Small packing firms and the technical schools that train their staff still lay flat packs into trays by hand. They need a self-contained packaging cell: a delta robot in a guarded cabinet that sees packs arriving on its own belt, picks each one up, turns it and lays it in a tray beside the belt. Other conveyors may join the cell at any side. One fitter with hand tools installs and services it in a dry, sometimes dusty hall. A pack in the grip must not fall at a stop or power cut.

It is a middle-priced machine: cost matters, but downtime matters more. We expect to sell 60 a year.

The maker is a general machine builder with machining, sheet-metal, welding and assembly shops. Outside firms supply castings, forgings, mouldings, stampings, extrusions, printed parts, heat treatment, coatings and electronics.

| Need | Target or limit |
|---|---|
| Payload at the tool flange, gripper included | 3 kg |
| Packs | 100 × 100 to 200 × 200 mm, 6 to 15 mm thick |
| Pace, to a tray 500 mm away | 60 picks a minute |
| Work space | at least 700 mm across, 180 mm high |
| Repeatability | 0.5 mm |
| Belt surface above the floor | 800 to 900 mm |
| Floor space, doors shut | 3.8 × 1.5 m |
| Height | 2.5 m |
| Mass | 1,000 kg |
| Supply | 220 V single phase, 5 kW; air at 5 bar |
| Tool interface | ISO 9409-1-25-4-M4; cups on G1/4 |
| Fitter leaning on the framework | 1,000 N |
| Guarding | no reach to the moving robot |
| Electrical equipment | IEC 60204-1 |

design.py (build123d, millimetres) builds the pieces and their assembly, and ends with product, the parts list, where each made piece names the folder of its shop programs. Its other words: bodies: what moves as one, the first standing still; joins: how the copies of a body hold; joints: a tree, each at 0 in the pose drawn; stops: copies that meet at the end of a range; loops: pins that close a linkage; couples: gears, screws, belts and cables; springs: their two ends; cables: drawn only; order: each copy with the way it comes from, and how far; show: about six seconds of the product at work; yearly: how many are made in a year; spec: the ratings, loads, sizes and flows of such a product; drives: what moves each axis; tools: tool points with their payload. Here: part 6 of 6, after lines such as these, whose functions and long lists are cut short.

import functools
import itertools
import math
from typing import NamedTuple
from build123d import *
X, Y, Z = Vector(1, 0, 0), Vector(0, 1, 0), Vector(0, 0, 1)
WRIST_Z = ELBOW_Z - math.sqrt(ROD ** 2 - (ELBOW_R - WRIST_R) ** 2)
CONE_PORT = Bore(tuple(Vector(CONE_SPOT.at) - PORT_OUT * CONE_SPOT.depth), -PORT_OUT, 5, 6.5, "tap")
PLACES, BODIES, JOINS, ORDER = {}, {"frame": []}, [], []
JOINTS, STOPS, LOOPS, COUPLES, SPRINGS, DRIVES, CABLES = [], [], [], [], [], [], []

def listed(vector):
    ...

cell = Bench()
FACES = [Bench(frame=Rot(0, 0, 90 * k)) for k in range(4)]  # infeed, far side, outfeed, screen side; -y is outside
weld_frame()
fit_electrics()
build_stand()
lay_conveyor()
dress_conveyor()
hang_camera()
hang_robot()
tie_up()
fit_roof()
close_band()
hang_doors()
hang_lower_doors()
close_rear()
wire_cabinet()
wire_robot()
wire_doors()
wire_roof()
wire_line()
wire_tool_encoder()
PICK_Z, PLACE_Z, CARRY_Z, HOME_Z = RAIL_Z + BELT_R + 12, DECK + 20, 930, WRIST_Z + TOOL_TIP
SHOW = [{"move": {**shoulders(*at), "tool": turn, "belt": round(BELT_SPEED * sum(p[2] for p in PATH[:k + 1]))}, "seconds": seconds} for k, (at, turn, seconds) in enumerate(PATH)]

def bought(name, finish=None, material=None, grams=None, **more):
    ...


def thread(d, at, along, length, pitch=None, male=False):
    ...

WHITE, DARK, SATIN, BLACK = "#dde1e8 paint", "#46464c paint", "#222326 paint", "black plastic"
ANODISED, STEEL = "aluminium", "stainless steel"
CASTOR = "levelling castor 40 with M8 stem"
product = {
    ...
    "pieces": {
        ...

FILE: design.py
        "Castor body": bought(CASTOR, "#d8d4c8 paint", "aluminium", 190),
        "Castor wheel": bought(CASTOR, BLACK, "PA6", 45),
        "Castor pad": bought(CASTOR, "#d8d4c8 plastic", "PA6", 40),
        "Castor dial": bought(CASTOR, "#8c2018 plastic", "PA6", 10),
        "Corner bracket": bought("die-cast corner bracket 45 x 45 x 28", "aluminium", "aluminium", 38),
        "Hammer nut M5": bought("hammer nut M5 for slot 8", "zinc steel", "steel", 4, threads=[thread(5, (0, 0, -1), -Z, 8)]),
        "Hammer nut M6": bought("hammer nut M6 for slot 8", "zinc steel", "steel", 4, threads=[thread(6, (0, 0, -1), -Z, 8)]),
        "Clinch nut M4": bought("CLINCH M4"),
        "Clinch nut M5": bought("CLINCH M5"),
        "Clinch nut M6": bought("CLINCH M6", STEEL, "stainless steel 420"),  # hardened, for the stainless speed bracket
        "Heavy washer M4": bought("heavy washer DIN 7349, M4", "zinc steel", "steel", 1.2),
        "Washer M6": bought("ISO7089 M6"),
        "Washer M8": bought("ISO7089 M8"),
        "Washer M12": bought("ISO7089 M12"),
        "Standoff": bought("STANDOFF M3x10"),
        "Lock nut M12": bought("panel nut M12 x 1.5", STEEL, "brass", 5, threads=[thread(12, (0, 0, 0), Z, 5, 1.5)]),
        "Lock nut M16": bought("panel nut M16 x 1.5", STEEL, "brass", 8, threads=[thread(16, (0, 0, 0), Z, 5, 1.5)]),
        "Lock nut M20": bought("gland nut M20 x 1.5", BLACK, "PA6", 2, threads=[thread(20, (0, 0, 0), Z, 5, 1.5)]),
        "Ring nut M22": bought("panel nut M22 x 1.5", BLACK, "PA6", 3, threads=[thread(22, (0, 0, 0), Z, 7, 1.5)]),
        "Dowel 4x10": bought("ISO2338 4x10"),
        "Dowel 6x20": bought("ISO2338 6x20"),  # m6
        "Slip dowel 6x20": bought("ISO2338 6x20"),  # h8
        "Dowel 8x30": bought("ISO2338 8x30"),
        "E clip": bought("DIN6799 4", flexible=True),
        "Circlip": bought("circlip DIN 471, 17 x 1", "blackened steel", "spring steel", 1, flexible=True),
        "Plug M10x10": bought("ISO4026 M10x10"),
        "Screw M3x6": bought("ISO4762 M3x6"),
        "Screw M3x10": bought("ISO4762 M3x10"),
        "Screw M4x12": bought("ISO4762 M4x12"),
        "Screw M4x20": bought("ISO4762 M4x20"),
        "Screw M4x25": bought("ISO4762 M4x25"),
        "Screw M4x45": bought("ISO4762 M4x45"),
        "Screw M5x16": bought("ISO4762 M5x16"),
        "Screw M5x20": bought("ISO4762 M5x20"),
        "Screw M5x40": bought("ISO4762 M5x40"),
        "Screw M6x12": bought("ISO4762 M6x12"),
        "Screw M6x16": bought("ISO4762 M6x16"),
        "Screw M6x25": bought("ISO4762 M6x25"),
        "Screw M6x30": bought("ISO4762 M6x30"),
        "Screw M6x35": bought("ISO4762 M6x35"),
        "Screw M6x80": bought("ISO4762 M6x80"),
        "Screw M8x40": bought("ISO4762 M8x40"),
        "Screw M12x45": bought("ISO4762 M12x45"),
        "Button screw M4x6": bought("ISO7380 M4x6"),
        "Button screw M4x8": bought("ISO7380 M4x8"),
        "Button screw M4x10": bought("ISO7380 M4x10"),
        "Button screw M5x10": bought("ISO7380 M5x10"),
        "Button screw M8x20": bought("ISO7380 M8x20"),
        "Button screw M8x30": bought("ISO7380 M8x30"),
        "Sunk screw M5x10": bought("ISO10642 M5x10"),
        "Set screw M6x10": bought("ISO4026 M6x10"),
    },
    "bodies": BODIES,
    "joins": JOINS,
    "joints": JOINTS,
    "stops": STOPS,
    "loops": LOOPS,
    "couples": COUPLES,
    "springs": SPRINGS,
    "drives": DRIVES,
    "tools": [{"on": "Cup fitting-1", "at": [0, 0, HOME_Z], "payload_kg": 3}],  # the mechanism can reach the doors, so the controller keeps this point inside WORK_R and WORK_ZS
    # Supply: 220 V single phase, 25 A, in 4 mm2: gland, isolator, breaker C25, mains filter.
    # Earth: from the isolator's terminal to a stud of its own on the back plate; from there to the terminal strip, the frame and the rear cover, and through the belt socket to the conveyor.
    # 220 V drive rail, 25 A, behind the contactor, each branch in 1.5 mm2 on a 10 A fuse terminal: three shoulder drives (5.5 A rated, 17 A peak), the tool drive (1.6 A, 5.8 A peak), and the belt contactor with the belt socket.
    # 220 V for the power supply, 1.3 A: from the filter in 4 mm2 to its own C6 breaker, and on in 1.5 mm2.
    # 24 V rail, 10 A, from the power supply, on 3 A fuse terminals: controller 1.7 A, brake board 1.4 A, screen 0.6 A, safety relays, contactor coils and STO inputs 0.8 A, door locks 0.9 A, fan 0.2 A, camera and sensors 0.3 A.
    # Shoulder motors: each from its drive by an 8 mm cable (4 x 1.5 mm2 and a brake pair) through the power plug; their encoders by a 6 mm cable through the signal plug to the same drive.
    # Brakes, 24 V 0.35 A each, cut on both sides: their feed passes a safety contact of the delay relay, and the brake board switches each return and quenches each coil at 22 V. Its leads join the motor cables at the drives' plugs.
    # The board's check line is high only with the feed live and all three returns off. The controller wants it low after a stop and high before Start, so a bridged contact, a shorted switch or a chafed lead bars the next run.
    # The release button frees the brakes while it is held: one contact gives the feed, the other switches the returns.
    # Tool motor: from its drive by a 7 mm screened cable (4 x 0.75 mm2, 600 V) through the power plug; its encoder by a 6 mm cable through the signal plug to the same drive.
    # Under the sockets both join in one 7 mm hybrid cable (4 x 0.34 mm2, and two pairs in a screen and sheath of their own, all 600 V), through the clamps on the base and on arm 3, and down its rod.
    # Power plug, 500 V, for the drives' 310 V bus (390 V in braking): poles 1 to 9 shoulder phases, 10 to 12 tool phases, 13 to 18 brakes. Each earth core, with its screen, has a way of the terminal on its leading earth contact.
    # Signal plug, 5 V only: four encoders, each with a supply pair, a data pair and a screen, on 20 of its 24 poles.
    # Stop button, Halt and the eight door locks: two channels to the safety relay. At once its contacts drop the belt contactor, start the delay relay, and tell the controller by the lead to its ninth port.
    # The stop is of category 1 (SS1): the controller brakes the head along its path at 40 m/s2, which the cup bears, in 0.1 s from 4 m/s, and closes the brakes.
    # After 0.5 s, whatever the controller has done, the delay relay's four contacts cut STO A and STO B of all four drives (by a lead from drive to drive), the contactor's coil and the brakes' feed.
    # The doors are locked by springs, also without power. The locks' solenoids are fed only through the delay relay's break contact, until Reset locks them again; they share the leads of the two channels.
    # The delay relay's feedback contact and both contactors' mirror contacts lie in the reset loop, so a welded one bars the reset.
    # Reset starts nothing: the controller clears its belt and brake outputs at every stop, and sets them at Start only. Start reaches it through the terminal strip.
    # Ejector and signal tower: outputs of the brake board's roof plug. One pulse latches the suction on, and only a pulse on the second solenoid ends it and blows off, so the cup keeps its load through a stop or a power cut;
    # the non-return valve holds the vacuum if the air fails. Vacuum switch: back by the same cable, and through the board's control plug to an input of the controller.
    # Screen, camera, belt encoder and trigger sensor: the controller's ports. Fan: the terminal strip.
    # Belt motor, 220 V 120 W, 1 A: from the speed controller, which has a switch, a fuse and a lead that plugs into the belt socket; that is live only while the belt contactor is in.
    # Air, 5 bar: regulator, bulkhead union and a 6 mm hose to the ejector. Vacuum: a second hose through the signal plug and along arm 3 to the cone, between the lip seals into the spindle, and down to the cup, which holds 380 N at 0.8 bar.
    "cables": CABLES,
    "order": ORDER,
    "show": SHOW,
    "spec": {"grams": 800000, "volts": 220, "watts": 5000,
             "mates": [["Tool spindle-1", "PCD 25"], ["Cup holder-1", "G1/4"]],
             "flows": [{"of": "air", "bar": 0.8, "in": listed(Vector(CONE_PORT.at) + CONE_PORT.along * 6 + Z * WRIST_Z), "out": [0, 0, WRIST_Z - 96], "bore": 2}]},
}
